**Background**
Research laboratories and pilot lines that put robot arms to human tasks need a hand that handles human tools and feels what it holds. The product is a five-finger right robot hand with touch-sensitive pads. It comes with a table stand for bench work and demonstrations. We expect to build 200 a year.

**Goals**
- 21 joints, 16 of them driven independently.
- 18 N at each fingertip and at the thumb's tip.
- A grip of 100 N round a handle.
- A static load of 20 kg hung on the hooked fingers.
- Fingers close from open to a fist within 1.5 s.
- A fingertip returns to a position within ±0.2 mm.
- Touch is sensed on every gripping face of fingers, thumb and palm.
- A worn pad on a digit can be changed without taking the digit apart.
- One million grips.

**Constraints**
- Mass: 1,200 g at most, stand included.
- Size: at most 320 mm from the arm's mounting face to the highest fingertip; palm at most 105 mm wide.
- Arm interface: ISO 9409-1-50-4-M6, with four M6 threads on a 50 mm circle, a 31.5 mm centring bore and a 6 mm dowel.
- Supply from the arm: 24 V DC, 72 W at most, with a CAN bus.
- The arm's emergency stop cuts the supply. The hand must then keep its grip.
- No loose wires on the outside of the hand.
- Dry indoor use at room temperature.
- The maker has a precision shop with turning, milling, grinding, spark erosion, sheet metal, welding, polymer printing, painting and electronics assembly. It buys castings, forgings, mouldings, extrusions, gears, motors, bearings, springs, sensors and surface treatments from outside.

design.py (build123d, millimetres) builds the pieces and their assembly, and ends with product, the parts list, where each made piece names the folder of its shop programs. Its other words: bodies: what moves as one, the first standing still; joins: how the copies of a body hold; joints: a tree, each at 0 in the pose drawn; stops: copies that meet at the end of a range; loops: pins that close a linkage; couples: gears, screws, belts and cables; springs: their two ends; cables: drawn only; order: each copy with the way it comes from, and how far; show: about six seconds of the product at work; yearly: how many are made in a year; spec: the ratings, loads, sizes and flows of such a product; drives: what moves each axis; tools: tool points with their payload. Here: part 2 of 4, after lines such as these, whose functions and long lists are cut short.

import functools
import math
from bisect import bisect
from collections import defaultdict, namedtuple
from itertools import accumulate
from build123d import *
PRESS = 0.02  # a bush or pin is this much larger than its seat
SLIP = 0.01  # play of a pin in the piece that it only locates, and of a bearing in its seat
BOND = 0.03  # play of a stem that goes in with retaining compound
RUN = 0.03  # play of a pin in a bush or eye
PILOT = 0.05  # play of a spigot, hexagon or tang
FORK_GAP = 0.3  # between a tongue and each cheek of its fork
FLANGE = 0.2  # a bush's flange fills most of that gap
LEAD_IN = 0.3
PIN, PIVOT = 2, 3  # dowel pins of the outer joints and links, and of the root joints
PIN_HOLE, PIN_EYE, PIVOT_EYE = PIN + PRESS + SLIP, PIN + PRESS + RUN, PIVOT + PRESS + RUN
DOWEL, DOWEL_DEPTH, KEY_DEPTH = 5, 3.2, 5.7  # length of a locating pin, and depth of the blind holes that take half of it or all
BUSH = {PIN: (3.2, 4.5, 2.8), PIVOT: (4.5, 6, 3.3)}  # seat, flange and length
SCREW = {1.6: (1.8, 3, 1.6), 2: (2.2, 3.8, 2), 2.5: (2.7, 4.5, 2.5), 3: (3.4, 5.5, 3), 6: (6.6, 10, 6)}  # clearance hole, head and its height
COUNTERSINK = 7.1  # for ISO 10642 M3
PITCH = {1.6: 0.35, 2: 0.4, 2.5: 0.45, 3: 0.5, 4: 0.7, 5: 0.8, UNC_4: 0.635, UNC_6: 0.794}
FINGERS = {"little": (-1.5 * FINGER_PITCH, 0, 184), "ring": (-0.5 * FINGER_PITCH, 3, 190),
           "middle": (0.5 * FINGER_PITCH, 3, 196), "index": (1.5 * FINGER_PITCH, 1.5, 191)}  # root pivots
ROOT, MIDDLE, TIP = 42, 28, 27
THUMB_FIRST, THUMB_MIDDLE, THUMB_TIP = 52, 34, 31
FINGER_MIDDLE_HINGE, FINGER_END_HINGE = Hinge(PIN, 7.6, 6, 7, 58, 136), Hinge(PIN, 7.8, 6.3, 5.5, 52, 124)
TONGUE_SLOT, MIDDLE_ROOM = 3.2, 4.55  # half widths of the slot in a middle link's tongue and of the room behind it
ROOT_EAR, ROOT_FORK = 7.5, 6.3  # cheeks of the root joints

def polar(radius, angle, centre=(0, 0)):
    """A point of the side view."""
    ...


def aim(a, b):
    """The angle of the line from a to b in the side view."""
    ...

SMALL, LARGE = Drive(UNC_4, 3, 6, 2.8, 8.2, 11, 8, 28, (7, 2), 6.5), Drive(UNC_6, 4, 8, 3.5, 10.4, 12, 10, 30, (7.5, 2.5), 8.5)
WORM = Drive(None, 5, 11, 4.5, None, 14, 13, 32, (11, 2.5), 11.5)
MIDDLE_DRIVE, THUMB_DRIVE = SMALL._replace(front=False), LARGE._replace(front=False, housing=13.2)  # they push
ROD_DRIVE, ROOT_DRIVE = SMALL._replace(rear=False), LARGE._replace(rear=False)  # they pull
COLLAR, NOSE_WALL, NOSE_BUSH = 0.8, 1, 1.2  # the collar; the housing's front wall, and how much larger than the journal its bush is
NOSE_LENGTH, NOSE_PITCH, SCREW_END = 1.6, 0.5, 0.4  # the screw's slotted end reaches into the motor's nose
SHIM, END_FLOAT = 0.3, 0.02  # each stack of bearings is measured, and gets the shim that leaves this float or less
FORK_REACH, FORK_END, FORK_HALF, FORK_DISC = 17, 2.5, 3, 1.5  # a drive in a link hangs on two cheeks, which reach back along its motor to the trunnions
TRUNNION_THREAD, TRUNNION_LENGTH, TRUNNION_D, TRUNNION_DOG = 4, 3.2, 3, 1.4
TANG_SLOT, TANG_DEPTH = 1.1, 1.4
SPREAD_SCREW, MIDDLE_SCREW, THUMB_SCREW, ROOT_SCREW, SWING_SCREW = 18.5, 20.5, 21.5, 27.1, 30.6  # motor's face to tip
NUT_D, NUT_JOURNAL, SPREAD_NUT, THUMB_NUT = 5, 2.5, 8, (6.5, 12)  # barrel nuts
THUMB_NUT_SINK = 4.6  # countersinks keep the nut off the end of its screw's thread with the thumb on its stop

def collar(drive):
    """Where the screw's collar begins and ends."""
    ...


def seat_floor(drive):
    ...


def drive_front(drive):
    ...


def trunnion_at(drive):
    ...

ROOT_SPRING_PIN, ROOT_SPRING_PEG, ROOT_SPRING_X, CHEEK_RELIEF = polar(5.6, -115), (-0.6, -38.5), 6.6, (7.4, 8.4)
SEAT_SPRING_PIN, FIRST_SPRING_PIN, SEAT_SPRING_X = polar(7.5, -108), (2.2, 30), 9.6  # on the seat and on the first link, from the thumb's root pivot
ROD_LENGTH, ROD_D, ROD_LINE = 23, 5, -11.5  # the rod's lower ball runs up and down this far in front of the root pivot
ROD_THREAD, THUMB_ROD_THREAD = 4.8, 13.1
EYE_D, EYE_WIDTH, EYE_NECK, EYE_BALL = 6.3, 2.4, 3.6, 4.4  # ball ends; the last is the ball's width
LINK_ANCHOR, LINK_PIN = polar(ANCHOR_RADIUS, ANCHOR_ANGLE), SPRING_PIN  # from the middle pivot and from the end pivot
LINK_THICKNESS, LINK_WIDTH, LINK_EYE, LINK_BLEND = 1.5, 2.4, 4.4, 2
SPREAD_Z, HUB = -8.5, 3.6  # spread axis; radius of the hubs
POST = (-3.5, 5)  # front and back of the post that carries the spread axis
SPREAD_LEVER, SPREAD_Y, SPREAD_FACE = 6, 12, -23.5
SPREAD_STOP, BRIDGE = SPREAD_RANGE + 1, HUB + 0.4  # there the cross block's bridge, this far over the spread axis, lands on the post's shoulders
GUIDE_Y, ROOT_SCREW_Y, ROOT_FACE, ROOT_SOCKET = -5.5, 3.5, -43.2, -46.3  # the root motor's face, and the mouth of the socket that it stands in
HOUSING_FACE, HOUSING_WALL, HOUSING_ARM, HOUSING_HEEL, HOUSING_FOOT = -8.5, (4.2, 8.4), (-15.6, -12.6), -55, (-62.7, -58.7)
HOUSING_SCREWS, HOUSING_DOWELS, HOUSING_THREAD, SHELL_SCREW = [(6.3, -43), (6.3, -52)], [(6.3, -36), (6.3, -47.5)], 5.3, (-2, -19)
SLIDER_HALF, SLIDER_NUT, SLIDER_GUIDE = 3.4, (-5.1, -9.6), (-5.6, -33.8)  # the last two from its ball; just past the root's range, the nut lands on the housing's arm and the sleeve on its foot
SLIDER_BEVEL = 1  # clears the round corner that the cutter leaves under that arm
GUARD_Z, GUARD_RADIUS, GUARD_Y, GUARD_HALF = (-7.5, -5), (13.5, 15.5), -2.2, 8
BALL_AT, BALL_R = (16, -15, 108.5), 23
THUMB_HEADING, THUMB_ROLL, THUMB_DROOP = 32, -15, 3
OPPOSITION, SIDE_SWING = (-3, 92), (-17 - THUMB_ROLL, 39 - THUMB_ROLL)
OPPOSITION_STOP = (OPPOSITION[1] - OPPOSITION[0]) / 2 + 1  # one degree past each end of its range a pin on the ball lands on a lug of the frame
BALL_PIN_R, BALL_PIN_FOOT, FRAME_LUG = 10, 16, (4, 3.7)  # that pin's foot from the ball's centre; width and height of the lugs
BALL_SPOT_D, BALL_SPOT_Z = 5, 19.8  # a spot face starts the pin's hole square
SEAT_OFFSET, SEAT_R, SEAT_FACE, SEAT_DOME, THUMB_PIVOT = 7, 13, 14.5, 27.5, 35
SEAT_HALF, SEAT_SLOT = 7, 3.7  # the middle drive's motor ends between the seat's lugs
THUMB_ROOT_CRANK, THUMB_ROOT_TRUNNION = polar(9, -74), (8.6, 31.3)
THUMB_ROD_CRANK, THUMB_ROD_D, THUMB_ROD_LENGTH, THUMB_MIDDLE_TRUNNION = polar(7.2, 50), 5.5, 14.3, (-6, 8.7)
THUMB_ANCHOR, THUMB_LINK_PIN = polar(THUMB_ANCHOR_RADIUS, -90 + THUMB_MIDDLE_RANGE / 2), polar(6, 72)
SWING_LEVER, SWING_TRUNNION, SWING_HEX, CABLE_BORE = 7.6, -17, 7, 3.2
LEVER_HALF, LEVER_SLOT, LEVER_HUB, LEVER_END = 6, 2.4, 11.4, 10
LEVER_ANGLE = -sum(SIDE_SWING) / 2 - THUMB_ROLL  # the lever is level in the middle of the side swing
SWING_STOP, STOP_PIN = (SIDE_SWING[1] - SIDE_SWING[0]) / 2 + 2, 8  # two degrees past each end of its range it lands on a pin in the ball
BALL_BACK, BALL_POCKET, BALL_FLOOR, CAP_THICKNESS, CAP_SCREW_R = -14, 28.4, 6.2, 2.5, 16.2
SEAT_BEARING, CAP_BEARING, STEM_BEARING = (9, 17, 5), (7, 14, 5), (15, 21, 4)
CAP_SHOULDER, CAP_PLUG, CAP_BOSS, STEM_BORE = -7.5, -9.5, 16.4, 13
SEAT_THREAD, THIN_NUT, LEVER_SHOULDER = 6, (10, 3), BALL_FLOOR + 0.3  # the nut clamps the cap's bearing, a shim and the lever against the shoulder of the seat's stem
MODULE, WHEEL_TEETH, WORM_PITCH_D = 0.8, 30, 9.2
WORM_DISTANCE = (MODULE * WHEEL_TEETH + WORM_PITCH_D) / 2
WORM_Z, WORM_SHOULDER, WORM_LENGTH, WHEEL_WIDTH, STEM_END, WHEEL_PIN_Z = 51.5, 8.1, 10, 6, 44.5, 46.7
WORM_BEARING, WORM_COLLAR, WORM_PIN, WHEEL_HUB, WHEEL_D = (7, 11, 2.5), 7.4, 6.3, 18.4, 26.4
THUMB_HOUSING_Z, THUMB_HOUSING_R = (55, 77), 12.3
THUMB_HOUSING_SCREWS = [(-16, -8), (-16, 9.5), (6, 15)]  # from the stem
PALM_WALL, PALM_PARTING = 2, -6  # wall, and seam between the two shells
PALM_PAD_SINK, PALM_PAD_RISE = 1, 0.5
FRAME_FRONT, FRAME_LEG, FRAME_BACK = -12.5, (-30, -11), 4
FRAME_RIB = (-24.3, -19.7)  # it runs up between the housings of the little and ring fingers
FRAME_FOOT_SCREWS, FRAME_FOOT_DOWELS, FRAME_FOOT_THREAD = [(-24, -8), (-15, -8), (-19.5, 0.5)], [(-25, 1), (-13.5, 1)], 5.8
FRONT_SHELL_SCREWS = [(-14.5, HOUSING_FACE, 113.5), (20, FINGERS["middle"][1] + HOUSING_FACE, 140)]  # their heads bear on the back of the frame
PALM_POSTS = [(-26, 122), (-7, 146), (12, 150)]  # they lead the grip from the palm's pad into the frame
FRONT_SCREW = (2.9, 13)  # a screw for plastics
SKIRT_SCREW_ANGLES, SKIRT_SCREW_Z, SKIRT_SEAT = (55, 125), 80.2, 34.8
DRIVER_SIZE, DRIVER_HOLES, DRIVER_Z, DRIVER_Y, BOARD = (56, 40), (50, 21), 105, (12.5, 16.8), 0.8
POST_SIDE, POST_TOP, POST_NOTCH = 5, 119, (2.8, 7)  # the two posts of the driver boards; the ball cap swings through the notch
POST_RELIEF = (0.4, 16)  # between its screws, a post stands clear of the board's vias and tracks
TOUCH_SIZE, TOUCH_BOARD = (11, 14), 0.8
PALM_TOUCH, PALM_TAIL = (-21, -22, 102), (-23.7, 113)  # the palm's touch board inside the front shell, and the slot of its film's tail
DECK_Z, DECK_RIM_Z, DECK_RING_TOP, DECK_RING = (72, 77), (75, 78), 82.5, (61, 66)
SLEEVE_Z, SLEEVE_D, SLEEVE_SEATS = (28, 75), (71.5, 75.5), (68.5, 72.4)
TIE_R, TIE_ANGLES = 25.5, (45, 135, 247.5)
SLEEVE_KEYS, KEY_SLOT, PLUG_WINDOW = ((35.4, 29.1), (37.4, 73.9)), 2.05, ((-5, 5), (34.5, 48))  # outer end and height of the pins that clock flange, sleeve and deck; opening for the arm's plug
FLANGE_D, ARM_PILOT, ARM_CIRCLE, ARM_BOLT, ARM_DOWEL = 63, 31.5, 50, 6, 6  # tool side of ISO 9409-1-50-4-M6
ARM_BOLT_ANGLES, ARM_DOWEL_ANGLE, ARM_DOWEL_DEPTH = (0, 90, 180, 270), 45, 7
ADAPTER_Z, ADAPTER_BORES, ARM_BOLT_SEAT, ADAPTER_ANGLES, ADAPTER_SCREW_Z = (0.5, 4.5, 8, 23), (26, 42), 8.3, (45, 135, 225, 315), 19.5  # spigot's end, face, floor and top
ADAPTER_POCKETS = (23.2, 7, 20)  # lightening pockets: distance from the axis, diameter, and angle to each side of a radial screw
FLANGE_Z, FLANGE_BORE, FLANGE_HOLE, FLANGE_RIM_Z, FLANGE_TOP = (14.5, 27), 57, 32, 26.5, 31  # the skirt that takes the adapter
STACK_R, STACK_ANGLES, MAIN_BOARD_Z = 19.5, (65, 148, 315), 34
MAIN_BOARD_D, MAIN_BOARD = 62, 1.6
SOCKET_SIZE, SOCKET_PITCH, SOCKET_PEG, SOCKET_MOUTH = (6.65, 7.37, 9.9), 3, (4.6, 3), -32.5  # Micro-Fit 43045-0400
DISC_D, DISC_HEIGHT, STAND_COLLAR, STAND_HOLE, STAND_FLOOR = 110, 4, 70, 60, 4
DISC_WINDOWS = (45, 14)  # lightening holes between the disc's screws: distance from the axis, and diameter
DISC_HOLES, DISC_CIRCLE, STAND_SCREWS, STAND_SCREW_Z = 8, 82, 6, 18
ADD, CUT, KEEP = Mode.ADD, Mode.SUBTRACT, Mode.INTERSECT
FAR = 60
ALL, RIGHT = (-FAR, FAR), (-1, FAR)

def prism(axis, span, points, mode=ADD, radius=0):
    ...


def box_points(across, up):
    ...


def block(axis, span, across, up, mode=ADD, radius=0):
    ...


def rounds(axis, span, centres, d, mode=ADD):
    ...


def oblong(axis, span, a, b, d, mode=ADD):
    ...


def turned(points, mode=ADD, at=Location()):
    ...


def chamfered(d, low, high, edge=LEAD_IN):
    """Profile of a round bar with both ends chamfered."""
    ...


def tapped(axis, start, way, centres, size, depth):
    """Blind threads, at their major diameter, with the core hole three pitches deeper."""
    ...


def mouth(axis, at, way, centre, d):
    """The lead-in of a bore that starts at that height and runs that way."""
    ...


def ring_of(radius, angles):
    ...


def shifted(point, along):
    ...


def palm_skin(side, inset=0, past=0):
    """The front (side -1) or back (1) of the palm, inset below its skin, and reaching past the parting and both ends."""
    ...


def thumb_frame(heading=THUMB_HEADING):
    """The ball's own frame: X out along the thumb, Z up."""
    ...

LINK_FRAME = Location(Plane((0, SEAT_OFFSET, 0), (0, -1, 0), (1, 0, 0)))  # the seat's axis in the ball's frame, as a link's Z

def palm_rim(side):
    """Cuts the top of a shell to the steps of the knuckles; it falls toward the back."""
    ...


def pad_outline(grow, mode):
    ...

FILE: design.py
def make_front_shell():
    first, last = (THUMB_HEADING + a for a in OPPOSITION)
    (land_x, land, land_z), (wide, long) = PALM_TOUCH, (size / 2 - 2 for size in TOUCH_SIZE)
    with BuildPart(mode=Mode.PRIVATE) as recess:
        pad_outline(0.1, ADD)
        add(palm_skin(-1, PALM_PAD_SINK), mode=CUT)
    with BuildPart(mode=Mode.PRIVATE) as backing:  # the wall keeps its thickness under the recess
        pad_outline(2, ADD)
        add(palm_skin(-1, PALM_WALL + PALM_PAD_SINK), mode=CUT)
    with BuildPart(mode=Mode.PRIVATE) as ledges:  # inside the rim, they take the whole underside of each rod guard
        for x, y, z in FINGERS.values():
            span = (z + GUARD_Z[0] - PALM_WALL, z + GUARD_Z[1])
            block("z", span, (x - GUARD_HALF, x + GUARD_HALF), (-FAR, y + GUARD_Y))
            rounds("z", span, [(x, y + GUARD_Y)], 2 * GUARD_RADIUS[0], CUT)
    with BuildPart(mode=Mode.PRIVATE) as room:
        add(palm_skin(-1, PALM_WALL, 1))
        add(backing.part, mode=CUT)
        add(ledges.part, mode=CUT)
        rounds("y", (-FAR, FRAME_FRONT), PALM_POSTS, 6, CUT)
        rounds("y", (-FAR, FRAME_FRONT), [(x, z) for x, _, z in FRONT_SHELL_SCREWS], 7.5, CUT)  # bosses that stand on the frame
        block("y", (-FAR, land), (land_x - wide, land_x + wide), (land_z - long, land_z + long), CUT, 1)  # land of the touch board
    with BuildPart() as part:
        add(palm_skin(-1))
        add(room.part, mode=CUT)
        add(recess.part, mode=CUT)
        palm_rim(-1)
        with Locations(BALL_AT):
            Sphere(BALL_R + 0.8, mode=CUT)
        for heading in (first, (first + last) / 2, last):  # the way of the thumb's seat
            turned(chamfered(2 * SEAT_R + 4, 5, FAR), CUT, thumb_frame(heading) * LINK_FRAME)
        oblong("x", (BALL_AT[0], FAR), (-20, BALL_AT[2]), (-15, BALL_AT[2]), 2 * SEAT_R + 7, CUT)
        oblong("y", (-FAR, FRAME_FRONT), (PALM_TAIL[0] - 2, PALM_TAIL[1]), (PALM_TAIL[0] + 2, PALM_TAIL[1]), 2, CUT)  # for the film's tail
        for x, y, z in FRONT_SHELL_SCREWS:
            rounds("y", (y - FRONT_SCREW[1] - 0.8, y), [(x, z)], 2.2, CUT)
    return part.part


def back_shell_screws():
    """(x, y, z) of the faces on the knuckle housings that the back shell is screwed to."""
    return [(x - finger_side(name) * SHELL_SCREW[0], y + SPREAD_Y, z + SHELL_SCREW[1]) for name, (x, y, z) in FINGERS.items()]


def driver_holes():
    return [(i * DRIVER_HOLES[0] / 2, DRIVER_Z + k * DRIVER_HOLES[1] / 2) for i in (-1, 1) for k in (-1, 1)]


def radial(angle, radius, z):
    """A place on the wrist's round, with its Z pointing outward."""
    return Rot(0, 0, angle) * Location((radius, 0, z), (0, 90, 0)) * Rot(0, 0, 45)


def make_back_shell():
    with BuildPart(mode=Mode.PRIVATE) as room:
        add(palm_skin(1, PALM_WALL, 1))
        for x, y, z in back_shell_screws():
            rounds("y", (y, FAR), [(x, z)], 6.6, CUT)
        for angle in SKIRT_SCREW_ANGLES:
            turned(chamfered(6.4, 0, 6, 0.1), CUT, radial(angle, DECK_RING[1] / 2, SKIRT_SCREW_Z))
    with BuildPart() as part:
        add(palm_skin(1))
        add(room.part, mode=CUT)
        palm_rim(1)
        for x, y, z in back_shell_screws():
            rounds("y", (y - 1, FAR), [(x, z)], SCREW[2][0] + 0.2, CUT)
            rounds("y", (y + 2, FAR), [(x, z)], SCREW[2][1] + 0.4, CUT)
        for angle in SKIRT_SCREW_ANGLES:
            turned([(0, -4), (1.2, -4), (1.2, 0), (2.1, 0), (2.1, 4), (0, 4)], CUT, radial(angle, SKIRT_SEAT, SKIRT_SCREW_Z))
    return part.part


def finger_side(name):
    """1 where the spread drive lies on a finger's -X side; the little finger's is mirrored, to stay inside the palm."""
    return -1 if name == "little" else 1


def make_rod_guard():
    with BuildPart() as part:
        rounds("z", GUARD_Z, [(0, GUARD_Y)], 2 * GUARD_RADIUS[1])
        rounds("z", GUARD_Z, [(0, GUARD_Y)], 2 * GUARD_RADIUS[0], CUT)
        block("z", GUARD_Z, (-GUARD_HALF, GUARD_HALF), (-FAR, GUARD_Y), KEEP)
    return part.part


# Thumb base
def ball_profile():
    """About the stem, from the ball's centre."""
    shoulder, end, stem = THUMB_HOUSING_Z[1] - BALL_AT[2], STEM_END - BALL_AT[2], (STEM_BEARING[0] - BOND) / 2
    neck = STEM_BEARING[0] / 2 + 1.2
    return [(0, end), (stem - LEAD_IN, end), (stem, end + LEAD_IN), (stem, shoulder), (neck, shoulder), (neck, -math.sqrt(BALL_R ** 2 - neck ** 2)), (BALL_R, 0, BALL_R), (0, BALL_R, BALL_R)]


def cap_screws():
    return ring_of(CAP_SCREW_R, (180, -60))


def stop_pins():
    (reach, rise), = ring_of(SWING_LEVER, [SWING_STOP])
    return [(SEAT_OFFSET - reach, way * (rise + (LEVER_END + PIVOT + PRESS) / 2)) for way in (-1, 1)]


def ball_pin():
    """The opposition's stop pin stands straight behind the stem in the middle of the range."""
    return ring_of(BALL_PIN_R, [90 + THUMB_HEADING + sum(OPPOSITION) / 2])[0]


def make_thumb_ball():
    axis = [(SEAT_OFFSET, 0)]
    with BuildPart() as part:
        turned(ball_profile())
        rounds("z", (-99, -8), [(0, 0)], STEM_BORE, CUT)  # the side swing drive hangs in the stem
        block("x", (-FAR, BALL_BACK), ALL, (-BALL_R, BALL_R), CUT)
        rounds("x", (-FAR, BALL_FLOOR), [(0, 0)], BALL_POCKET, CUT)
        rounds("x", (-FAR, -BALL_FLOOR), axis, CAP_BOSS + 0.6, CUT)
        rounds("x", (SEAT_FACE - 0.5, FAR), axis, 2 * SEAT_R + 1, CUT)
        rounds("x", (SEAT_FACE - 0.5 - SEAT_BEARING[2], FAR), axis, SEAT_BEARING[1] + SLIP, CUT)
        mouth("x", SEAT_FACE - 0.5, -1, axis[0], SEAT_BEARING[1])
        rounds("x", (BALL_FLOOR - 1, FAR), axis, SEAT_BEARING[1] - 2.6, CUT)
        rounds("x", (0, BALL_FLOOR + STOP_PIN / 2 + 0.8), stop_pins(), PIVOT, CUT)
        rounds("z", (BALL_SPOT_Z, FAR), [ball_pin()], BALL_SPOT_D, CUT)
        rounds("z", (BALL_PIN_FOOT, FAR), [ball_pin()], PIVOT, CUT)
        rounds("x", ALL, [(0, SWING_TRUNNION)], TRUNNION_THREAD, CUT)
        rounds("x", ALL, [(0, WHEEL_PIN_Z - BALL_AT[2])], PIN, CUT)
        tapped("x", BALL_BACK, 1, cap_screws(), 2, 4.5)
    return part.part


def seat_profile():
    journal, rear, thread, shoulder, ring_end = SEAT_BEARING[0] / 2, CAP_BEARING[0] / 2, SEAT_THREAD / 2, SEAT_FACE - 0.5, CAP_SHOULDER - CAP_BEARING[2]
    end, run_out, hexagon, flats = ring_end - THIN_NUT[1] - 1, ring_end + 1.5, SWING_HEX / math.sqrt(3), -LEVER_HALF
    return [(0, end), (thread - LEAD_IN, end), (thread, end + LEAD_IN), (thread, run_out), (rear - LEAD_IN, run_out), (rear, run_out + LEAD_IN), (rear, flats), (hexagon, flats), (hexagon, LEVER_SHOULDER),
            (journal - 0.1, LEVER_SHOULDER), (journal, LEVER_SHOULDER + LEAD_IN), (journal, shoulder), (journal + 0.7, shoulder), (journal + 0.7, SEAT_FACE), (SEAT_R, SEAT_FACE),
            (SEAT_R, SEAT_DOME - 9), (SEAT_R - 9, SEAT_DOME, 9), (0, SEAT_DOME)]


SEAT_CRANK, SEAT_STUD = (polar(math.hypot(*at), aim((0, 0), at) - THUMB_DROOP, (0, THUMB_PIVOT)) for at in (THUMB_ROOT_CRANK, SEAT_SPRING_PIN))


def make_thumb_seat():
    pivot, sides = (0, THUMB_PIVOT), (-SEAT_HALF, SEAT_HALF)
    with BuildPart() as part:
        turned(seat_profile())
        oblong("x", sides, (3, SEAT_DOME - 4), pivot, 6.6)
        oblong("x", sides, (4, SEAT_DOME - 3), SEAT_CRANK, 8.4)
        oblong("x", sides, pivot, SEAT_CRANK, 6)
        block("x", (-SEAT_SLOT, SEAT_SLOT), ALL, (SEAT_DOME - 3, FAR), CUT)
        block("x", (-SEAT_HALF - 1, SEAT_HALF + 1), (-FAR, -4.3), (SEAT_DOME - 5, FAR), CUT)  # the first link's lip comes down into this step
        rounds("x", ALL, [pivot], BUSH[PIVOT][0], CUT)
        rounds("x", ALL, [SEAT_CRANK], THUMB_NUT[0], CUT)
        rounds("x", (0, FAR), [SEAT_STUD], PIN, CUT)
        rounds("z", (-FAR, SEAT_DOME), [(0, 0)], CABLE_BORE, CUT)
        with BuildSketch(Plane.XY.offset(-LEVER_HALF)) as flats:
            Circle(SWING_HEX)
            RegularPolygon(SWING_HEX / 2, 6, major_radius=False, rotation=30 + LEVER_ANGLE, mode=CUT)
        extrude(flats.sketch, amount=LEVER_SHOULDER + LEVER_HALF, mode=CUT)
    return part.part


# Wrist
def sleeve_profile():
    (low, high), (foot, top), (low_seat, top_seat) = SLEEVE_Z, (d / 2 for d in SLEEVE_D), (d / 2 for d in SLEEVE_SEATS)
    return [(low_seat + LEAD_IN, low), (foot - LEAD_IN, low), (foot, low + LEAD_IN), (top, high - LEAD_IN, 560), (top - LEAD_IN, high), (top_seat + LEAD_IN, high), (top_seat, high - LEAD_IN),
            (top_seat, high - 12), (low_seat, low + 4), (low_seat, low + LEAD_IN)]


def make_wrist_sleeve():
    with BuildPart() as part:
        turned(sleeve_profile())
        block("x", (-FAR, 0), *PLUG_WINDOW, CUT, 2)
        for (_, z), way in zip(SLEEVE_KEYS, (-1, 1)):
            oblong("x", (-FAR, 0), (0, z - 0.3 * way), (0, z + 5 * way), KEY_SLOT, CUT)
    return part.part


def key_hole(end, z):
    rounds("x", (-FAR, KEY_DEPTH - end), [(0, z)], PIN, CUT)


def deck_profile():
    (low, high), (rim_low, rim_high), (inner, outer) = DECK_Z, DECK_RIM_Z, (d / 2 for d in DECK_RING)
    spigot, rim = SLEEVE_SEATS[1] / 2 - 0.03, SLEEVE_D[1] / 2
    return [(0, low), (spigot - LEAD_IN, low), (spigot, low + LEAD_IN), (spigot, rim_low), (rim, rim_low), (rim, rim_high - 0.8), (rim - 0.8, rim_high), (outer, rim_high),
            (outer, DECK_RING_TOP - LEAD_IN), (outer - LEAD_IN, DECK_RING_TOP), (inner, DECK_RING_TOP), (inner, high), (0, high)]


def thumb_housing_screws():
    return [(BALL_AT[0] + x, BALL_AT[1] + y) for x, y in THUMB_HOUSING_SCREWS]


def board_posts():
    return [(side * DRIVER_HOLES[0] / 2, DRIVER_Y[0] - POST_SIDE / 2) for side in (-1, 1)]


def make_board_post():
    sides = (-POST_SIDE / 2, POST_SIDE / 2)
    with BuildPart() as part:
        block("z", (DECK_Z[1], POST_TOP), sides, sides)
        block("x", ALL, (-FAR, sides[0] + POST_NOTCH[0]), [BALL_AT[2] + way * POST_NOTCH[1] / 2 for way in (-1, 1)], CUT)
        block("x", ALL, (sides[1] - POST_RELIEF[0], FAR), [DRIVER_Z + way * POST_RELIEF[1] / 2 for way in (-1, 1)], CUT)
        rounds("y", ALL, [(0, z) for x, z in driver_holes() if x > 0], 2, CUT)
        tapped("z", DECK_Z[1], 1, [(0, 0)], 2.5, FRAME_FOOT_THREAD)
    return part.part


def make_wrist_deck():
    with BuildPart() as part:
        turned(deck_profile())
        rounds("z", (0, 99), [BALL_AT[:2]], 2 * THUMB_HOUSING_R - 1, CUT)
        oblong("z", (DECK_RIM_Z[1], 99), BALL_AT[:2], (2 * BALL_AT[0], 2 * BALL_AT[1]), 2 * THUMB_HOUSING_R + 2, CUT)
        block("z", (0, 99), (-15, 15), (9, 26), CUT, 5)  # cable way
        rounds("z", (0, 99), ring_of(TIE_R, TIE_ANGLES), 3, CUT)
        rounds("z", (0, 99), FRAME_FOOT_SCREWS, SCREW[3][0], CUT)
        rounds("z", (0, 99), FRAME_FOOT_DOWELS, PIN, CUT)
        key_hole(*SLEEVE_KEYS[1])
        rounds("z", (0, 99), thumb_housing_screws() + board_posts(), SCREW[2.5][0], CUT)
        for angle in SKIRT_SCREW_ANGLES:
            turned(chamfered(2, -5, 1, 0.1), CUT, radial(angle, DECK_RING[1] / 2, SKIRT_SCREW_Z))
    return part.part


def flange_profile():
    (low, floor), body, bore = FLANGE_Z, FLANGE_D / 2, FLANGE_BORE / 2
    spigot, rim, hole = SLEEVE_SEATS[0] / 2 - 0.03, SLEEVE_D[0] / 2 - LEAD_IN, FLANGE_HOLE / 2
    return [(bore + 0.5, low), (body - 0.5, low), (body, low + 0.5), (body, FLANGE_RIM_Z), (rim, FLANGE_RIM_Z), (rim, SLEEVE_Z[0]), (spigot, SLEEVE_Z[0]), (spigot, FLANGE_TOP - LEAD_IN),
            (spigot - LEAD_IN, FLANGE_TOP), (hole, FLANGE_TOP), (hole, floor), (bore, floor), (bore, low + 0.5)]


def countersink(at):
    hole, rim = SCREW[3][0] / 2, COUNTERSINK / 2
    turned([(0, -5), (hole, -5), (hole, hole - rim), (rim, 0), (rim, 1), (0, 1)], CUT, at)


STAND_ANGLES = [360 * k / STAND_SCREWS for k in range(STAND_SCREWS)]


def make_wrist_flange():
    with BuildPart() as part:
        turned(flange_profile())
        rounds("z", (FLANGE_Z[1], FAR), ring_of(TIE_R, TIE_ANGLES), SCREW[3][0], CUT)
        rounds("z", (FLANGE_Z[1], FAR), ring_of(STACK_R, STACK_ANGLES), 2.5, CUT)
        key_hole(*SLEEVE_KEYS[0])
        for angle in STAND_ANGLES:
            turned(chamfered(3, -4, 1, 0.1), CUT, radial(angle, FLANGE_D / 2, STAND_SCREW_Z))
        for angle in ADAPTER_ANGLES:
            countersink(radial(angle, FLANGE_D / 2, ADAPTER_SCREW_Z))
    return part.part


def adapter_profile():
    (end, face, floor, top), (hole, bore), shoulder = ADAPTER_Z, (d / 2 for d in ADAPTER_BORES), FLANGE_Z[0]
    pilot, body, boss = (ARM_PILOT - RUN) / 2, FLANGE_D / 2, (FLANGE_BORE - PILOT) / 2
    return [(hole, end), (pilot - 0.5, end), (pilot, end + 0.5), (pilot, face), (body - 0.5, face), (body, face + 0.5), (body, shoulder), (boss, shoulder), (boss, top - 0.5), (boss - 0.5, top),
            (bore, top), (bore, floor), (hole, floor)]


def make_arm_adapter():
    """It is bolted to the arm first, centred by its spigot and clocked by the arm's dowel; the hand then slips over it, and four radial screws hold it."""
    bolts, (clearance, head, _) = ring_of(ARM_CIRCLE / 2, ARM_BOLT_ANGLES), SCREW[ARM_BOLT]
    with BuildPart() as part:
        turned(adapter_profile())
        rounds("z", ALL, bolts, clearance, CUT)
        rounds("z", (ARM_BOLT_SEAT, FAR), bolts, head + 1, CUT)
        rounds("z", (0, ADAPTER_Z[1] + ARM_DOWEL_DEPTH), ring_of(ARM_CIRCLE / 2, [ARM_DOWEL_ANGLE]), ARM_DOWEL, CUT)
        rounds("z", (ARM_BOLT_SEAT, FAR), ring_of(ADAPTER_POCKETS[0], [a + side * ADAPTER_POCKETS[2] for a in ADAPTER_ANGLES for side in (-1, 1)]), ADAPTER_POCKETS[1], CUT)
        for angle in ADAPTER_ANGLES:
            turned(chamfered(3, -8, 1, 0.1), CUT, radial(angle, FLANGE_BORE / 2, ADAPTER_SCREW_Z))
    return part.part

def stand_profile():
    disc, collar, bore = DISC_D / 2, STAND_COLLAR / 2, FLANGE_D / 2 + 0.1
    return [(STAND_HOLE / 2, 0), (disc - 0.5, 0), (disc, 0.5), (disc, DISC_HEIGHT - 1.5), (disc - 1.5, DISC_HEIGHT, 1.5), (collar + 1.5, DISC_HEIGHT), (collar, DISC_HEIGHT + 1.5, -1.5),
            (collar, FLANGE_RIM_Z), (bore + 0.5, FLANGE_RIM_Z), (bore, FLANGE_RIM_Z - 0.5), (bore, STAND_FLOOR), (STAND_HOLE / 2, STAND_FLOOR)]


def make_display_stand():
    with BuildPart() as part:
        turned(stand_profile())
        with PolarLocations(DISC_CIRCLE / 2, DISC_HOLES):
            Hole(SCREW[3][0] / 2)
        rounds("z", ALL, ring_of(DISC_WINDOWS[0], [360 * (k + 0.5) / DISC_HOLES for k in range(DISC_HOLES)]), DISC_WINDOWS[1], CUT)
        for angle in STAND_ANGLES:
            countersink(radial(angle, STAND_COLLAR / 2, STAND_SCREW_Z))
    return part.part


# Palm frame and knuckles
def on_housings(holes):
    """(x, y, z) of the holes by which the knuckle housings are screwed or pinned to the frame."""
    return [(x - finger_side(name) * dx, y + HOUSING_FACE, z + dz) for name, (x, y, z) in FINGERS.items() for dx, dz in holes]


def make_palm_frame():
    (left, right), foot, back, tab = FRAME_LEG, DECK_Z[1], HOUSING_FACE, 6
    little, ring, middle, index = (z + HOUSING_SCREWS[0][1] + 3.5 for _, _, z in FINGERS.values())
    arch, stop = BALL_AT[2] + BALL_R + 2.5, BALL_PIN_R * math.sin(math.radians(OPPOSITION_STOP)) + (PIVOT + PRESS) / 2
    with BuildPart() as part:
        prism("y", (FRAME_FRONT, FRAME_BACK), [(left, foot + 16), (left + 2.5, foot + 8), (left + 2.5, foot), (right, foot), (right, arch - 13), (-1, arch), (33, arch), (33, index), (28.8, index),
                                               (28.8, index + tab), (23, index + tab), (13, middle), (6.8, middle), (6.8, middle + tab), (1, middle + tab), (-4, ring), (-15.2, ring), (-15.2, ring + tab),
                                               (-22, ring + tab), (FRAME_RIB[0], little + tab), (-28.8, little + tab), (-28.8, little), (left, little - 3)])
        for side in (-1, 1):  # the stops of the thumb's opposition
            block("y", (FRAME_FRONT, FRAME_BACK), [BALL_AT[0] + side * x for x in (stop, stop + FRAME_LUG[0])], (arch - FRAME_LUG[1], arch))
        prism("y", (FINGERS["ring"][1] + back, FAR), [(-15, foot + 9), (-15, arch - 22), (FRAME_RIB[1], arch - 7), (FRAME_RIB[1], 200), (FAR, 200), (FAR, foot + 9)], CUT)  # seats of the housings, each at its finger's depth
        block("y", (FINGERS["index"][1] + back, FAR), (23.5, FAR), (100, 200), CUT)
        block("y", (back, FAR), (-FAR, FRAME_RIB[0]), (foot + 9, 200), CUT)
        rounds("y", ALL, [(x, z) for x, _, z in on_housings(HOUSING_SCREWS)], SCREW[2.5][0], CUT)
        rounds("y", ALL, [(x, z) for x, _, z in on_housings(HOUSING_DOWELS)], PIN, CUT)
        rounds("y", ALL, [(x, z) for x, _, z in FRONT_SHELL_SCREWS], SCREW[3][0], CUT)
        x, y, z = FRONT_SHELL_SCREWS[0]
        oblong("y", (y, FAR), (x, z), (0, z), 6.6, CUT)
        tapped("z", foot, 1, FRAME_FOOT_SCREWS, 3, FRAME_FOOT_THREAD)
        rounds("z", (foot - 1, foot + DOWEL_DEPTH), FRAME_FOOT_DOWELS, PIN_HOLE, CUT)
    return part.part


def drive_bore(drive, end=None):
    """Seat of a drive's bearings, with the front wall at their far end and the thread of the motor's nose."""
    seat, through, nose = (drive.bearing + SLIP) / 2, (drive.journal + NOSE_BUSH) / 2, drive.nose / 2
    thread_end, end = NOSE_LENGTH + 0.1, end or seat_floor(drive)
    return [(0, 0), (nose + 0.1, 0), (nose, 0.1), (nose, thread_end), (seat, thread_end), (seat, end), (through, end), (through, end + 2), (0, end + 2)]


def post_shoulders():
    """The top of the post: two faces that slope by the spread's stop angle."""
    stop = math.radians(SPREAD_STOP)
    inner, edge = (BRIDGE - HUB * math.cos(stop)) / math.sin(stop), (BRIDGE - HUB * math.sin(stop)) / math.cos(stop)
    return [(HUB, SPREAD_Z + edge), (inner, SPREAD_Z + HUB), (-inner, SPREAD_Z + HUB), (-HUB, SPREAD_Z + edge)]


def knuckle_housing(side):
    inner, outer = (-v for v in HOUSING_WALL)
    arm, top, rail = HOUSING_ARM, HOUSING_ARM[1], (HOUSING_FACE, -1.8)
    spread, half = (-SPREAD_LEVER, SPREAD_Y), SMALL.motor / 2 + 0.5
    spread_top = SPREAD_FACE + drive_front(SMALL)
    with BuildPart() as part:
        prism("x", (outer, inner), [(rail[0], HOUSING_HEEL), (rail[1], HOUSING_HEEL), (rail[1], ROOT_SOCKET), (7.5, ROOT_SOCKET), (7.5, top), (rail[0], top)])
        block("x", (outer, inner), (-4.5, 3.5), (-33.5, -20.5), CUT, 2.2)
        block("x", (outer, HUB), (GUIDE_Y - 2.6, 7.5), arm)  # the arm and the foot hold the guide's ends
        block("x", (inner - 2.2, inner), rail, (HOUSING_FOOT[0], HOUSING_HEEL))
        block("x", (inner, 3), rail, HOUSING_FOOT)
        prism("y", POST, [(-HUB, top), (HUB, top), *post_shoulders()])
        block("x", (spread[0] - half, 2.2 - SHELL_SCREW[0]), (7.5, SPREAD_Y), (SPREAD_FACE, spread_top))
        block("x", (spread[0] - half, spread[0] + half), (7.5, SPREAD_Y + half), (SPREAD_FACE, spread_top))
        block("x", (outer, LARGE.housing / 2), (ROOT_SCREW_Y - 5.8, ROOT_SCREW_Y + 5.8), (ROOT_SOCKET, ROOT_FACE + drive_front(ROOT_DRIVE)))
        rounds("x", (0, -outer), [ROOT_SPRING_PEG], PIN)
        block("x", (2.4, FAR), (-0.4, 6.6), (arm[0] - 2, SPREAD_Z - 2), CUT, 1.6)  # the spring's coils lean in here
        rounds("z", (-FAR, SPREAD_FACE), [spread], SMALL.motor + 0.6, CUT)
        rounds("z", (-FAR, ROOT_FACE), [(0, ROOT_SCREW_Y)], LARGE.motor + 2 * PILOT, CUT)
        turned(drive_bore(SMALL), CUT, Pos(*spread, SPREAD_FACE))
        turned(drive_bore(ROOT_DRIVE), CUT, Pos(0, ROOT_SCREW_Y, ROOT_FACE))
        rounds("z", (-99, top), [(0, GUIDE_Y)], PIVOT, CUT)
        rounds("y", POST, [(0, SPREAD_Z)], BUSH[PIVOT][0], CUT)
        tapped("y", HOUSING_FACE, 1, [(-x, z) for x, z in HOUSING_SCREWS[:1]], 2.5, HOUSING_THREAD)
        rounds("y", (-FAR, 0), [(-x, z) for x, z in HOUSING_SCREWS[1:]], 2.5, CUT)
        rounds("y", (-FAR, HOUSING_FACE + DOWEL_DEPTH), [(-x, z) for x, z in HOUSING_DOWELS], PIN_HOLE, CUT)
        rounds("y", (7, FAR), [(-SHELL_SCREW[0], SHELL_SCREW[1])], 2, CUT)
        if side < 0:
            mirror(about=Plane.YZ, mode=Mode.REPLACE)
    return part.part


def make_knuckle_housing():
    return knuckle_housing(1)


def make_little_knuckle_housing():
    return knuckle_housing(-1)


def cross_block(side):
    half, lever = ROOT_FORK - FORK_GAP, (-SPREAD_LEVER - 0.2, SPREAD_Z)
    front, back, lug = POST[0] - FORK_GAP, POST[1] + FORK_GAP, (SPREAD_Y - SPREAD_NUT / 2, SPREAD_Y + SPREAD_NUT / 2)
    under = SPREAD_Z + BRIDGE
    with BuildPart() as part:
        rounds("x", (-half, half), [(0, 0)], 2 * HUB)
        prism("x", (-HUB, HUB), [(front - 2.2, SPREAD_Z), (front, SPREAD_Z), (front, under), (back, under), (back, SPREAD_Z), (lug[0], SPREAD_Z), (lug[0], under + 1), (3, 0), (-3, -1),
                                 (front - 2.2, under + 0.6)])
        rounds("y", (front - 2.2, front), [(0, SPREAD_Z)], 2 * HUB)
        rounds("y", (back, lug[0]), [(0, SPREAD_Z)], 2 * HUB)
        rounds("x", ALL, [(front + 1.1, under), (back - 1.1, under)], 2.2, CUT)  # the cutter's radius stays clear of the post's shoulders
        oblong("y", lug, (0, SPREAD_Z), lever, 2 * HUB + 0.4)
        block("z", ALL, (-FAR, 2.5 - SPREAD_LEVER), (SPREAD_Y - 1.7, SPREAD_Y + 1.7), CUT)  # the screw passes between the lever's cheeks
        oblong("y", (lug[0], FAR), (-SPREAD_LEVER, SPREAD_Z), lever, NUT_D, CUT)
        rounds("y", ALL, [(0, SPREAD_Z)], PIVOT, CUT)
        rounds("x", ALL, [(0, 0)], BUSH[PIVOT][0], CUT)
        if side < 0:
            mirror(about=Plane.YZ, mode=Mode.REPLACE)
    return part.part


def make_cross_block():
    return cross_block(1)


def make_little_cross_block():
    return cross_block(-1)


def make_nut_slider():
    """About the centre of the rod's lower ball."""
    guide, screw, fork, sides = GUIDE_Y - ROD_LINE, ROOT_SCREW_Y - ROD_LINE, 2.8, (-SLIDER_HALF, SLIDER_HALF)
    (land, nut), (top, sleeve) = SLIDER_NUT, SLIDER_GUIDE
    with BuildPart() as part:
        prism("x", sides, [(-fork, 0), (-fork, top), (guide - 2.7, top - 7), (guide - 2.7, sleeve), (guide + 2.7, sleeve), (guide + 2.7, nut), (screw + 3.4, nut),
                           (screw + 3.4, land - SLIDER_BEVEL), (screw + 3.4 - SLIDER_BEVEL, land), (guide + 2.7, land), (guide + 2.7, top), (fork, top), (fork, 0)])
        rounds("x", sides, [(0, 0)], 2 * fork)
        block("x", (-EYE_BALL / 2 - PILOT, EYE_BALL / 2 + PILOT), ALL, (-EYE_D / 2 - 0.4, FAR), CUT)
        rounds("x", ALL, [(0, 0)], PIN, CUT)
        rounds("z", ALL, [(0, guide)], PIVOT_EYE, CUT)
        rounds("z", ALL, [(0, screw)], LARGE.thread, CUT)
    return part.part


def push_rod_profile():
    return chamfered(ROD_D, EYE_NECK, ROD_LENGTH - EYE_NECK, 0.6)


def make_push_rod():
    with BuildPart() as part:
        turned(push_rod_profile())
        rounds("z", ALL, [(0, 0)], 2 - PITCH[2], CUT)
        rounds("z", (0, EYE_NECK + ROD_THREAD), [(0, 0)], 2, CUT)
        rounds("z", (ROD_LENGTH - EYE_NECK - ROD_THREAD, FAR), [(0, 0)], 2, CUT)
    return part.part


def thumb_rod_profile():
    r = THUMB_ROD_D / 2
    return [(0, -THUMB_ROD_LENGTH), (r - LEAD_IN, -THUMB_ROD_LENGTH), (r, LEAD_IN - THUMB_ROD_LENGTH), (r, 0), (0, r, r)]


def make_thumb_rod():
    with BuildPart() as part:
        turned(thumb_rod_profile())
        tapped("z", -THUMB_ROD_LENGTH, 1, [(0, 0)], SMALL.thread, THUMB_ROD_THREAD)
        rounds("z", (-5, 0), [(0, 0)], SMALL.thread - PITCH[SMALL.thread], CUT)
        rounds("x", ALL, [(0, 0)], PIN_EYE, CUT)
    return part.part


FINGER_LINK = math.dist(LINK_ANCHOR, shifted(LINK_PIN, MIDDLE))
THUMB_LINK = math.dist(THUMB_ANCHOR, shifted(THUMB_LINK_PIN, THUMB_MIDDLE))


def link_outline(length):
    with BuildSketch(mode=Mode.PRIVATE) as outline:
        with Locations((0, 0), (length, 0)):
            Circle(LINK_EYE / 2)
        with Locations((length / 2, 0)):
            Rectangle(length, LINK_WIDTH)
        fillet([v for v in outline.vertices() if abs(abs(v.Y) - LINK_WIDTH / 2) < 0.01], LINK_BLEND)
    return outline.sketch


def coupling_link(length):
    with BuildPart() as part:
        extrude(link_outline(length), amount=LINK_THICKNESS)
        rounds("z", ALL, [(0, 0), (length, 0)], PIN_EYE, CUT)
    return part.part


def make_finger_link():
    return coupling_link(FINGER_LINK)


def make_thumb_link():
    return coupling_link(THUMB_LINK)


# Turned pieces of the drives and hinges
def bush_profile(pin):
    seat, flange, length = BUSH[pin]
    r, bore = (seat + PRESS) / 2, (pin + PRESS + RUN) / 2
    return [(bore, -length), (r - 0.15, -length), (r, 0.3 - length), (r, 0), (flange / 2, 0), (flange / 2, FLANGE), (bore, FLANGE)]


def plain(profile):
    with BuildPart() as part:
        turned(profile)
    return part.part


def make_small_bush():
    return plain(bush_profile(PIN))


def make_large_bush():
    return plain(bush_profile(PIVOT))


def nose_bush_profile(drive):
    bore, r = (drive.journal + RUN) / 2, (drive.journal + NOSE_BUSH + PRESS) / 2
    return [(bore, 0), (r, 0), (r, NOSE_WALL - 0.15), (r - 0.1, NOSE_WALL), (bore, NOSE_WALL)]


def make_small_nose_bush():
    return plain(nose_bush_profile(SMALL))


def make_large_nose_bush():
    return plain(nose_bush_profile(LARGE))


def trunnion_profile():
    """Its shoulder stops on the drive's housing, before the dog can reach the bearings."""
    r, dog = TRUNNION_THREAD / 2, (TRUNNION_D - RUN) / 2
    return [(0, -TRUNNION_LENGTH), (r - 0.4, -TRUNNION_LENGTH), (r, 0.4 - TRUNNION_LENGTH), (r, -0.3), (r - 0.3, 0), (dog, 0), (dog, TRUNNION_DOG - 0.15), (dog - 0.15, TRUNNION_DOG), (0, TRUNNION_DOG)]


def make_trunnion_screw():
    with BuildPart() as part:
        turned(trunnion_profile())
        tang_slot(-TRUNNION_LENGTH)
    return part.part


def housing_profile(drive):
    front, head, outside, bore, end = drive_front(drive), drive.head / 2, drive.housing / 2, drive.motor / 2 + PILOT, -FORK_REACH - FORK_END
    if drive.rear and drive.front:
        return chamfered(drive.housing, 0, front)
    return [(0, 0), (bore, 0), (bore, end), (outside - LEAD_IN, end), (outside, end + LEAD_IN), (outside, FORK_DISC), (head, FORK_DISC), (head, front - LEAD_IN), (head - LEAD_IN, front), (0, front)]


def drive_housing(drive):
    with BuildPart() as part:
        turned(housing_profile(drive))
        turned(drive_bore(drive), CUT)
        rounds("x", ALL, [(0, trunnion_at(drive))], TRUNNION_D, CUT)
        if trunnion_at(drive) < 0:  # of the sleeve round the motor, two cheeks are left, on a disc that is no higher than the head
            corner = math.sqrt((drive.housing / 2) ** 2 - FORK_HALF ** 2)
            with BuildSketch() as crown:
                with BuildLine():
                    ThreePointArc((-corner, FORK_HALF), (0, drive.head / 2 + PILOT), (corner, FORK_HALF))
                    Polyline((corner, FORK_HALF), (FAR, FORK_HALF), (0, FAR), (-FAR, FORK_HALF), (-corner, FORK_HALF))
                make_face()
                mirror(about=Plane.XZ)
            extrude(crown.sketch, amount=FORK_DISC, dir=(0, 0, 1), mode=CUT)
            for side in (-1, 1):
                block("z", (-FAR, 0), ALL, (side * FORK_HALF, side * FAR), CUT)
    return part.part


def make_small_drive_housing():
    return drive_housing(MIDDLE_DRIVE)


def make_thumb_drive_housing():
    return drive_housing(THUMB_DRIVE)


def make_large_drive_housing():
    return drive_housing(LARGE)


def screw_profile(drive, length):
    r, journal, rim, (low, high), front = drive.thread / 2, drive.journal / 2, drive.bearing / 2 - 0.4, collar(drive), drive_front(drive)
    return [(0, SCREW_END), (journal - LEAD_IN, SCREW_END), (journal, SCREW_END + LEAD_IN), (journal, low), (rim, low), (rim, high), (journal, high), (journal, front), (r, front + LEAD_IN),
            (r, length - 0.4), (r - 0.4, length), (0, length)]


def tang_slot(end):
    block("z", (-FAR, end + TANG_DEPTH), (-TANG_SLOT / 2, TANG_SLOT / 2), ALL, CUT)


def lead_screw(drive, length):
    with BuildPart() as part:
        turned(screw_profile(drive, length))
        tang_slot(SCREW_END)
    return part.part


LEAD_SCREWS = {"Spread screw": (SMALL, SPREAD_SCREW), "Middle screw": (MIDDLE_DRIVE, MIDDLE_SCREW), "Rod screw": (ROD_DRIVE, MIDDLE_SCREW),
               "Root screw": (ROOT_DRIVE, ROOT_SCREW), "Thumb screw": (THUMB_DRIVE, THUMB_SCREW), "Swing screw": (LARGE, SWING_SCREW)}


def make_spread_screw():
    return lead_screw(*LEAD_SCREWS["Spread screw"])


def make_middle_screw():
    return lead_screw(*LEAD_SCREWS["Middle screw"])


def make_rod_screw():
    return lead_screw(*LEAD_SCREWS["Rod screw"])


def make_root_screw():
    return lead_screw(*LEAD_SCREWS["Root screw"])


def make_thumb_screw():
    return lead_screw(*LEAD_SCREWS["Thumb screw"])


def make_swing_screw():
    return lead_screw(*LEAD_SCREWS["Swing screw"])


def middle_nut_profile():
    r, journal, body, end = NUT_D / 2, (NUT_JOURNAL - RUN) / 2, TONGUE_SLOT - 0.1, FINGER_MIDDLE_HINGE.half - 0.1
    return [(0, -end), (journal - 0.2, -end), (journal, 0.2 - end), (journal, -body), (r, -body), (r, body), (journal, body), (journal, end - 0.2), (journal - 0.2, end), (0, end)]


def spread_nut_profile():
    return chamfered(NUT_D - RUN, -SPREAD_NUT / 2, SPREAD_NUT / 2)


def thumb_nut_profile():
    return chamfered(THUMB_NUT[0] - RUN, -THUMB_NUT[1] / 2, THUMB_NUT[1] / 2)


def barrel_nut(profile, drive, sink=0):
    with BuildPart() as part:
        turned(profile)
        rounds("x", ALL, [(0, 0)], drive.thread, CUT)
        if sink:
            for side in (-1, 1):
                mouth("x", side * max(r for r, _ in profile), -side, (0, 0), sink - 2 * LEAD_IN)
    return part.part


def make_middle_nut():
    return barrel_nut(middle_nut_profile(), SMALL)


def make_spread_nut():
    return barrel_nut(spread_nut_profile(), SMALL)


def make_thumb_nut():
    return barrel_nut(thumb_nut_profile(), LARGE, THUMB_NUT_SINK)


# Inside of the thumb's base
def make_swing_lever():
    with BuildPart() as part:
        rounds("z", (-LEVER_HALF, LEVER_HALF), [(0, 0)], LEVER_HUB)
        oblong("z", (-LEVER_HALF, LEVER_HALF), (0, 0), (SWING_LEVER, 0), LEVER_END)
        rounds("z", (CAP_SHOULDER + SHIM, LEVER_SHOULDER), [(0, 0)], LEVER_END - 0.4)
        block("z", (-LEVER_SLOT, LEVER_SLOT), (1.5, FAR), ALL, CUT)  # the screw passes here
        rounds("z", ALL, [(SWING_LEVER, 0)], THUMB_NUT[0], CUT)
        with BuildSketch():
            RegularPolygon((SWING_HEX + PILOT) / 2, 6, major_radius=False, rotation=30)
        extrude(amount=FAR, both=True, mode=CUT)
    return part.part


def make_ball_cap():
    plate, axis = (BALL_BACK - CAP_THICKNESS, BALL_BACK), [(SEAT_OFFSET, 0)]
    with BuildPart() as part:
        rounds("x", plate, [(0, 0)], BALL_POCKET + 3)
        for at in cap_screws():
            oblong("x", plate, (0, 0), at, 4.4)
        rounds("x", (BALL_BACK, CAP_PLUG), [(0, 0)], BALL_POCKET - PILOT)
        rounds("x", (BALL_BACK, CAP_SHOULDER + 1), axis, CAP_BOSS)
        rounds("x", (-FAR, CAP_SHOULDER), axis, CAP_BEARING[1] + SLIP, CUT)
        mouth("x", plate[0], 1, axis[0], CAP_BEARING[1])
        rounds("x", ALL, axis, CAP_BEARING[1] - 1.6, CUT)
        rounds("x", ALL, cap_screws(), SCREW[2][0], CUT)
        rounds("x", (CAP_PLUG - 5.5, FAR), [(-7.2, 0)], 10, CUT)  # lightening pocket
    return part.part


WORM_STEP = WORM_SHOULDER + WORM_BEARING[2] + 0.3  # from the worm's middle to each thrust bearing, which stands clear of the radial one
WORM_MIDDLE = collar(WORM)[0] + WORM_STEP
WORM_END = WORM_MIDDLE + WORM_STEP + WORM.height
WORM_FRAME = Location((-WORM_DISTANCE, WORM_MIDDLE, WORM_Z), (90, 0, 0))  # from the stem
WORM_LEAD = math.pi * MODULE
BACKLASH, PRESSURE_ANGLE = 0.08, 20


def make_thumb_housing():
    low, high = THUMB_HOUSING_Z
    under, half, ends = DECK_Z[0], WORM.housing / 2, (-THUMB_HOUSING_R, 13.2)
    with BuildPart() as part:
        rounds("z", (low, under), [(0, 0)], 2 * THUMB_HOUSING_R)
        rounds("z", (under, high), [(0, 0)], 2 * THUMB_HOUSING_R - 1 - RUN)  # pilot in the deck
        block("z", (WORM_Z - half, WORM_Z + half), (-WORM_DISTANCE - half, -WORM_DISTANCE + half), (WORM_MIDDLE - WORM_END - 1.3, WORM_MIDDLE))
        block("z", (low, under), (THUMB_HOUSING_SCREWS[0][0] - 3, 0), ends)
        oblong("z", (under - 6, under), (0, 0), THUMB_HOUSING_SCREWS[2], 6)
        block("z", (under - 6, under), (0, THUMB_HOUSING_SCREWS[2][0]), (0, ends[1]))
        rounds("z", (0, low), [(0, 0)], WHEEL_D + 0.6, CUT)
        rounds("z", (0, 99), [(0, 0)], STEM_BEARING[1] + SLIP, CUT)  # one bore for both bearings
        for at, way in ((low, 1), (high, -1)):
            mouth("z", at, way, (0, 0), STEM_BEARING[1])
        turned(drive_bore(WORM, WORM_END), CUT, WORM_FRAME)
        tapped("z", under, -1, THUMB_HOUSING_SCREWS[:2], 2.5, 5.8)
        rounds("z", (0, 99), THUMB_HOUSING_SCREWS[2:], 2.5, CUT)
    return part.part


def stem_spacer_profile():
    """Bonded into the housing, it gives both outer rings their shoulder."""
    (low, high), (_, seat, width) = THUMB_HOUSING_Z, STEM_BEARING
    return [(seat / 2 - 1, low + width), *chamfered(seat - PILOT, low + width, high - width, 0.2)[1:-1], (seat / 2 - 1, high - width)]


def make_stem_spacer():
    return plain(stem_spacer_profile())


def worm_shaft_profile():
    return chamfered(WORM.journal, SCREW_END, WORM_END - 0.2)


def make_worm_shaft():
    with BuildPart() as part:
        turned(worm_shaft_profile())
        tang_slot(SCREW_END)
        rounds("x", ALL, [(0, WORM_MIDDLE + WORM_PIN)], PIN, CUT)
    return part.part


# Worm and wheel are bought as a lapped pair: a case-hardened, ground worm, and a bronze wheel whose throat wraps round it
def worm_profile():
    bore, hub, rim, tip = (WORM.journal + SLIP) / 2, WORM_BEARING[0] / 2, WORM_COLLAR / 2, WORM_PITCH_D / 2 + MODULE
    half = [(tip, WORM_LENGTH / 2), (hub, WORM_LENGTH / 2), (hub, WORM_SHOULDER - 0.6), (rim, WORM_SHOULDER - 0.6), (rim, WORM_SHOULDER), (hub, WORM_SHOULDER),
            (hub, WORM_STEP - LEAD_IN), (hub - 0.1, WORM_STEP), (bore, WORM_STEP)]
    return [(r, WORM_MIDDLE - z) for r, z in half[::-1]] + [(r, WORM_MIDDLE + z) for r, z in half]


WORM_ROOT = WORM_PITCH_D / 2 - 1.25 * MODULE
WORM_ROOT_WIDTH = WORM_LEAD / 2 - 2.5 * MODULE * math.tan(math.radians(PRESSURE_ANGLE))


def make_worm():
    top = WORM_PITCH_D / 2 + MODULE + 0.15
    flank = WORM_ROOT_WIDTH / 2 + (top - WORM_ROOT) * math.tan(math.radians(PRESSURE_ANGLE))
    with BuildPart(mode=Mode.PRIVATE) as groove:
        with BuildLine() as turn:
            Helix(WORM_LEAD, WORM_LEAD, WORM_PITCH_D / 2)
        with BuildSketch(Plane.XZ):
            Polygon((WORM_ROOT, -WORM_ROOT_WIDTH / 2), (top, -flank), (top, flank), (WORM_ROOT, WORM_ROOT_WIDTH / 2), align=None)
        sweep(path=turn.line, is_frenet=True)
    with BuildPart() as part:
        turned(worm_profile())
        for k in range(-3, 3):
            add(Location((0, 0, WORM_MIDDLE + (k + 0.25) * WORM_LEAD), (0, 0, 90)) * groove.part, mode=CUT)
        rounds("x", ALL, [(0, WORM_MIDDLE + WORM_PIN)], PIN_HOLE, CUT)
    return part.part


def wheel_profile():
    """The wheel's blank, about the middle of its teeth."""
    bore, hub, boss, half, tip = STEM_BEARING[0] / 2, WHEEL_HUB / 2, STEM_BEARING[0] / 2 + 1.2, WHEEL_WIDTH / 2, WHEEL_D / 2
    low, high, throat = STEM_END - WORM_Z, THUMB_HOUSING_Z[0] - WORM_Z, WORM_PITCH_D / 2 - MODULE
    edge = math.sqrt(throat ** 2 - (WORM_DISTANCE - tip) ** 2)
    return [(bore, low), (hub, low), (hub, -half), (tip, -half), (tip, -edge), (tip, edge, -throat), (tip, half), (boss, half), (boss, high), (bore + LEAD_IN, high), (bore, high - LEAD_IN)]


def wheel_flank(height, way):
    """One flank of the tooth gap that faces -X, at that height: what the worm's section there leaves as it rolls past, from root to tip."""
    pitch, slant, wheel, points = WORM_PITCH_D / 2, math.tan(math.radians(PRESSURE_ANGLE)), MODULE * WHEEL_TEETH / 2, []
    root = math.sqrt((pitch + 1.25 * MODULE) ** 2 - height ** 2)
    for k in range(5):
        depth = root + (WORM_DISTANCE - WHEEL_D / 2 - 0.3 - root) * k / 4
        r = math.hypot(depth, height)
        along = way * ((WORM_LEAD / 2 + BACKLASH) / 2 + (pitch - r) * slant) - MODULE / 2 * math.atan2(height, depth)
        slope = -way * slant * depth / r + MODULE / 2 * height / r ** 2
        touch = (pitch - depth) / slope if k else along
        points.append(Vector(depth - WORM_DISTANCE, touch, height).rotate(Axis.Z, math.degrees((touch - along) / wheel)))
    return points


def make_worm_wheel():
    sections = []
    for k in range(5):
        rise, fall = (wheel_flank((WHEEL_WIDTH / 2 + 0.1) * (k / 2 - 1), way) for way in (-1, 1))
        sections.append(Wire([Edge.make_spline(rise), Edge.make_line(rise[-1], fall[-1]), Edge.make_spline(fall[::-1]), Edge.make_line(fall[0], rise[0])]))
    with BuildPart() as part:
        turned(wheel_profile())
        with PolarLocations(0, WHEEL_TEETH):
            add(Solid.make_loft(sections), mode=CUT)
        rounds("x", ALL, [(0, WHEEL_PIN_Z - WORM_Z)], PIN, CUT)
    return part.part


# Bare circuit boards
def flat_board(size, thickness, holes=()):
    with BuildPart() as part:
        if isinstance(size, tuple):
            block("z", (0, thickness), (-size[0] / 2, size[0] / 2), (-size[1] / 2, size[1] / 2))
        else:
            rounds("z", (0, thickness), [(0, 0)], size)
        for centres, d in holes:
            rounds("z", ALL, centres, d, CUT)
    return part.part


def driver_board_holes():
    return [([(x, z - DRIVER_Z) for x, z in driver_holes()], 2.4)]


def main_board_holes():
    return [(ring_of(STACK_R, STACK_ANGLES), 2.7), (ring_of(TIE_R, TIE_ANGLES), 4.3)]


def make_touch_board():
    return flat_board(TOUCH_SIZE, TOUCH_BOARD)


def make_driver_board():
    return flat_board(DRIVER_SIZE, BOARD, driver_board_holes())


def make_main_board():
    return flat_board(MAIN_BOARD_D, MAIN_BOARD, [*main_board_holes(), ([(SOCKET_MOUTH + SOCKET_PEG[0], 0)], SOCKET_PEG[1])])


# Bought parts
def make_dowel(d, length):
    return plain(chamfered(d + PRESS, 0, length, d / 10))


def make_cap_screw(size, length):
    _, head, height = SCREW[size]
    with BuildPart() as part:
        turned([*chamfered(size, -length, 0, size / 8)[:3], (size / 2, 0), (head / 2, 0), (head / 2, 0.9 * height), (head / 2 - 0.1 * height, height), (0, height)])
        with BuildSketch(Plane.XY.offset(0.45 * height)):
            RegularPolygon(0.4 * size + 0.05, 6, major_radius=False)
        extrude(amount=height, mode=CUT)
    return part.part


def make_countersunk_screw(length):
    with BuildPart() as part:
        turned([(0, -length), (1.2, -length), (1.5, 0.3 - length), (1.5, -1.86), (3.36, 0), (0, 0)])
        with BuildSketch():
            RegularPolygon(1, 6, major_radius=False)
        extrude(amount=-1.3, mode=CUT)
    return part.part


def make_tapping_screw(d, length):
    return plain([(0, -length), (0.1 * d, -length), (d / 2, 0.8 * d - length), (d / 2, 0), (0.95 * d, 0), (0.95 * d, 0.48 * d), (0.62 * d, 0.83 * d), (0, 0.83 * d)])


def make_arm_socket():
    """It lies on the board with its mouth toward +Z; its four contacts lie in keyed wells, and the plug's latch hooks behind the ramp."""
    wide, deep, high = SOCKET_SIZE
    with BuildPart() as part:
        block("z", (0, high), (-wide / 2, wide / 2), (-deep / 2, deep / 2))
        prism("x", (-0.7, 0.7), [(-deep / 2, high - 3), (-deep / 2 - 1.4, high - 3), (-deep / 2, high)])
        with Locations((0, 0, high)), GridLocations(SOCKET_PITCH, SOCKET_PITCH, 2, 2):
            Box(2.55, 2.55, 14, mode=CUT)
        with Locations((0, 0, high - 5)), GridLocations(SOCKET_PITCH, SOCKET_PITCH, 2, 2):
            Box(0.64, 0.64, 5)
    return part.part


def make_thin_nut():
    flat, high = THIN_NUT[0] / 2, THIN_NUT[1]
    with BuildPart() as part:
        with BuildSketch():
            RegularPolygon(flat, 6, major_radius=False)
            Circle(SEAT_THREAD / 2, mode=CUT)
        extrude(amount=high)
        turned([(0, 0), (flat - 0.5, 0), (flat + 0.8, 0.62), (flat + 0.8, high - 0.62), (flat - 0.5, high), (0, high)], KEEP)
    return part.part


def make_ring(bore, outside, length):
    return plain(box_points((bore / 2, outside / 2), (0, length)))


def make_bearing_ring(bearing, outer):
    bore, outside, width = bearing
    middle = (bore + outside) / 2
    return make_ring(middle + PILOT, outside, width) if outer else make_ring(bore, middle - PILOT, width)


def make_thrust_washer(drive, turning):
    """From the face of the collar: the shaft washer with its balls and cage, or the housing washer."""
    split = 0.7 * drive.height
    if turning:
        return plain(box_points((drive.journal / 2, drive.bearing / 2 - 0.1), (0, split)))
    return plain(box_points((drive.journal / 2 + 0.1, drive.bearing / 2), (split, drive.height)))


def make_shim(drive):
    return make_ring(drive.journal + 0.2, drive.bearing - 0.1, SHIM - END_FLOAT)


def make_spring(spring, length):
    """As fitted, from the middle of one pin along +Z to the middle of the other; its coils are drawn as a tube."""
    r, wire, coils = spring.outside / 2, spring.wire, (spring.hooks[0], length - spring.hooks[1])
    with BuildPart() as part:
        turned(box_points((r - wire, r), coils))
        for at, end, way in ((0, coils[0], 1), (length, coils[1], -1)):
            eye = (PIN_EYE + wire) / 2
            block("y", (wire / 2 - r, r - wire / 2), (-wire / 2, wire / 2), (end, end + way * wire))
            rounds("z", sorted((at + way * eye, end + way * wire / 2)), [(0, 0)], 0.95 * wire)
            with Locations((0, 0, at)):
                Torus(eye, wire / 2, rotation=(0, 90, 90))
    return part.part


def make_gearmotor(drive):
    """From its face backward: gear, motor, and the encoder's cap."""
    r, nose, relief, (cap, short) = drive.motor / 2, drive.nose / 2, drive.journal / 2 + 0.3, drive.cap
    tail, gears, back = -drive.length, -0.36 * drive.length, short - drive.length
    return plain([(0, tail), (cap / 2 - 0.4, tail), (cap / 2, tail + 0.4), (cap / 2, back), (r, back), (r, gears - 0.4), (r - 0.3, gears - 0.4), (r - 0.3, gears), (r, gears), (r, 0), (nose, 0), (nose, NOSE_LENGTH),
                  (relief, NOSE_LENGTH), (relief, 0.1), (1.03, 0.1), (1.03, -1.75), (0, -1.75)])
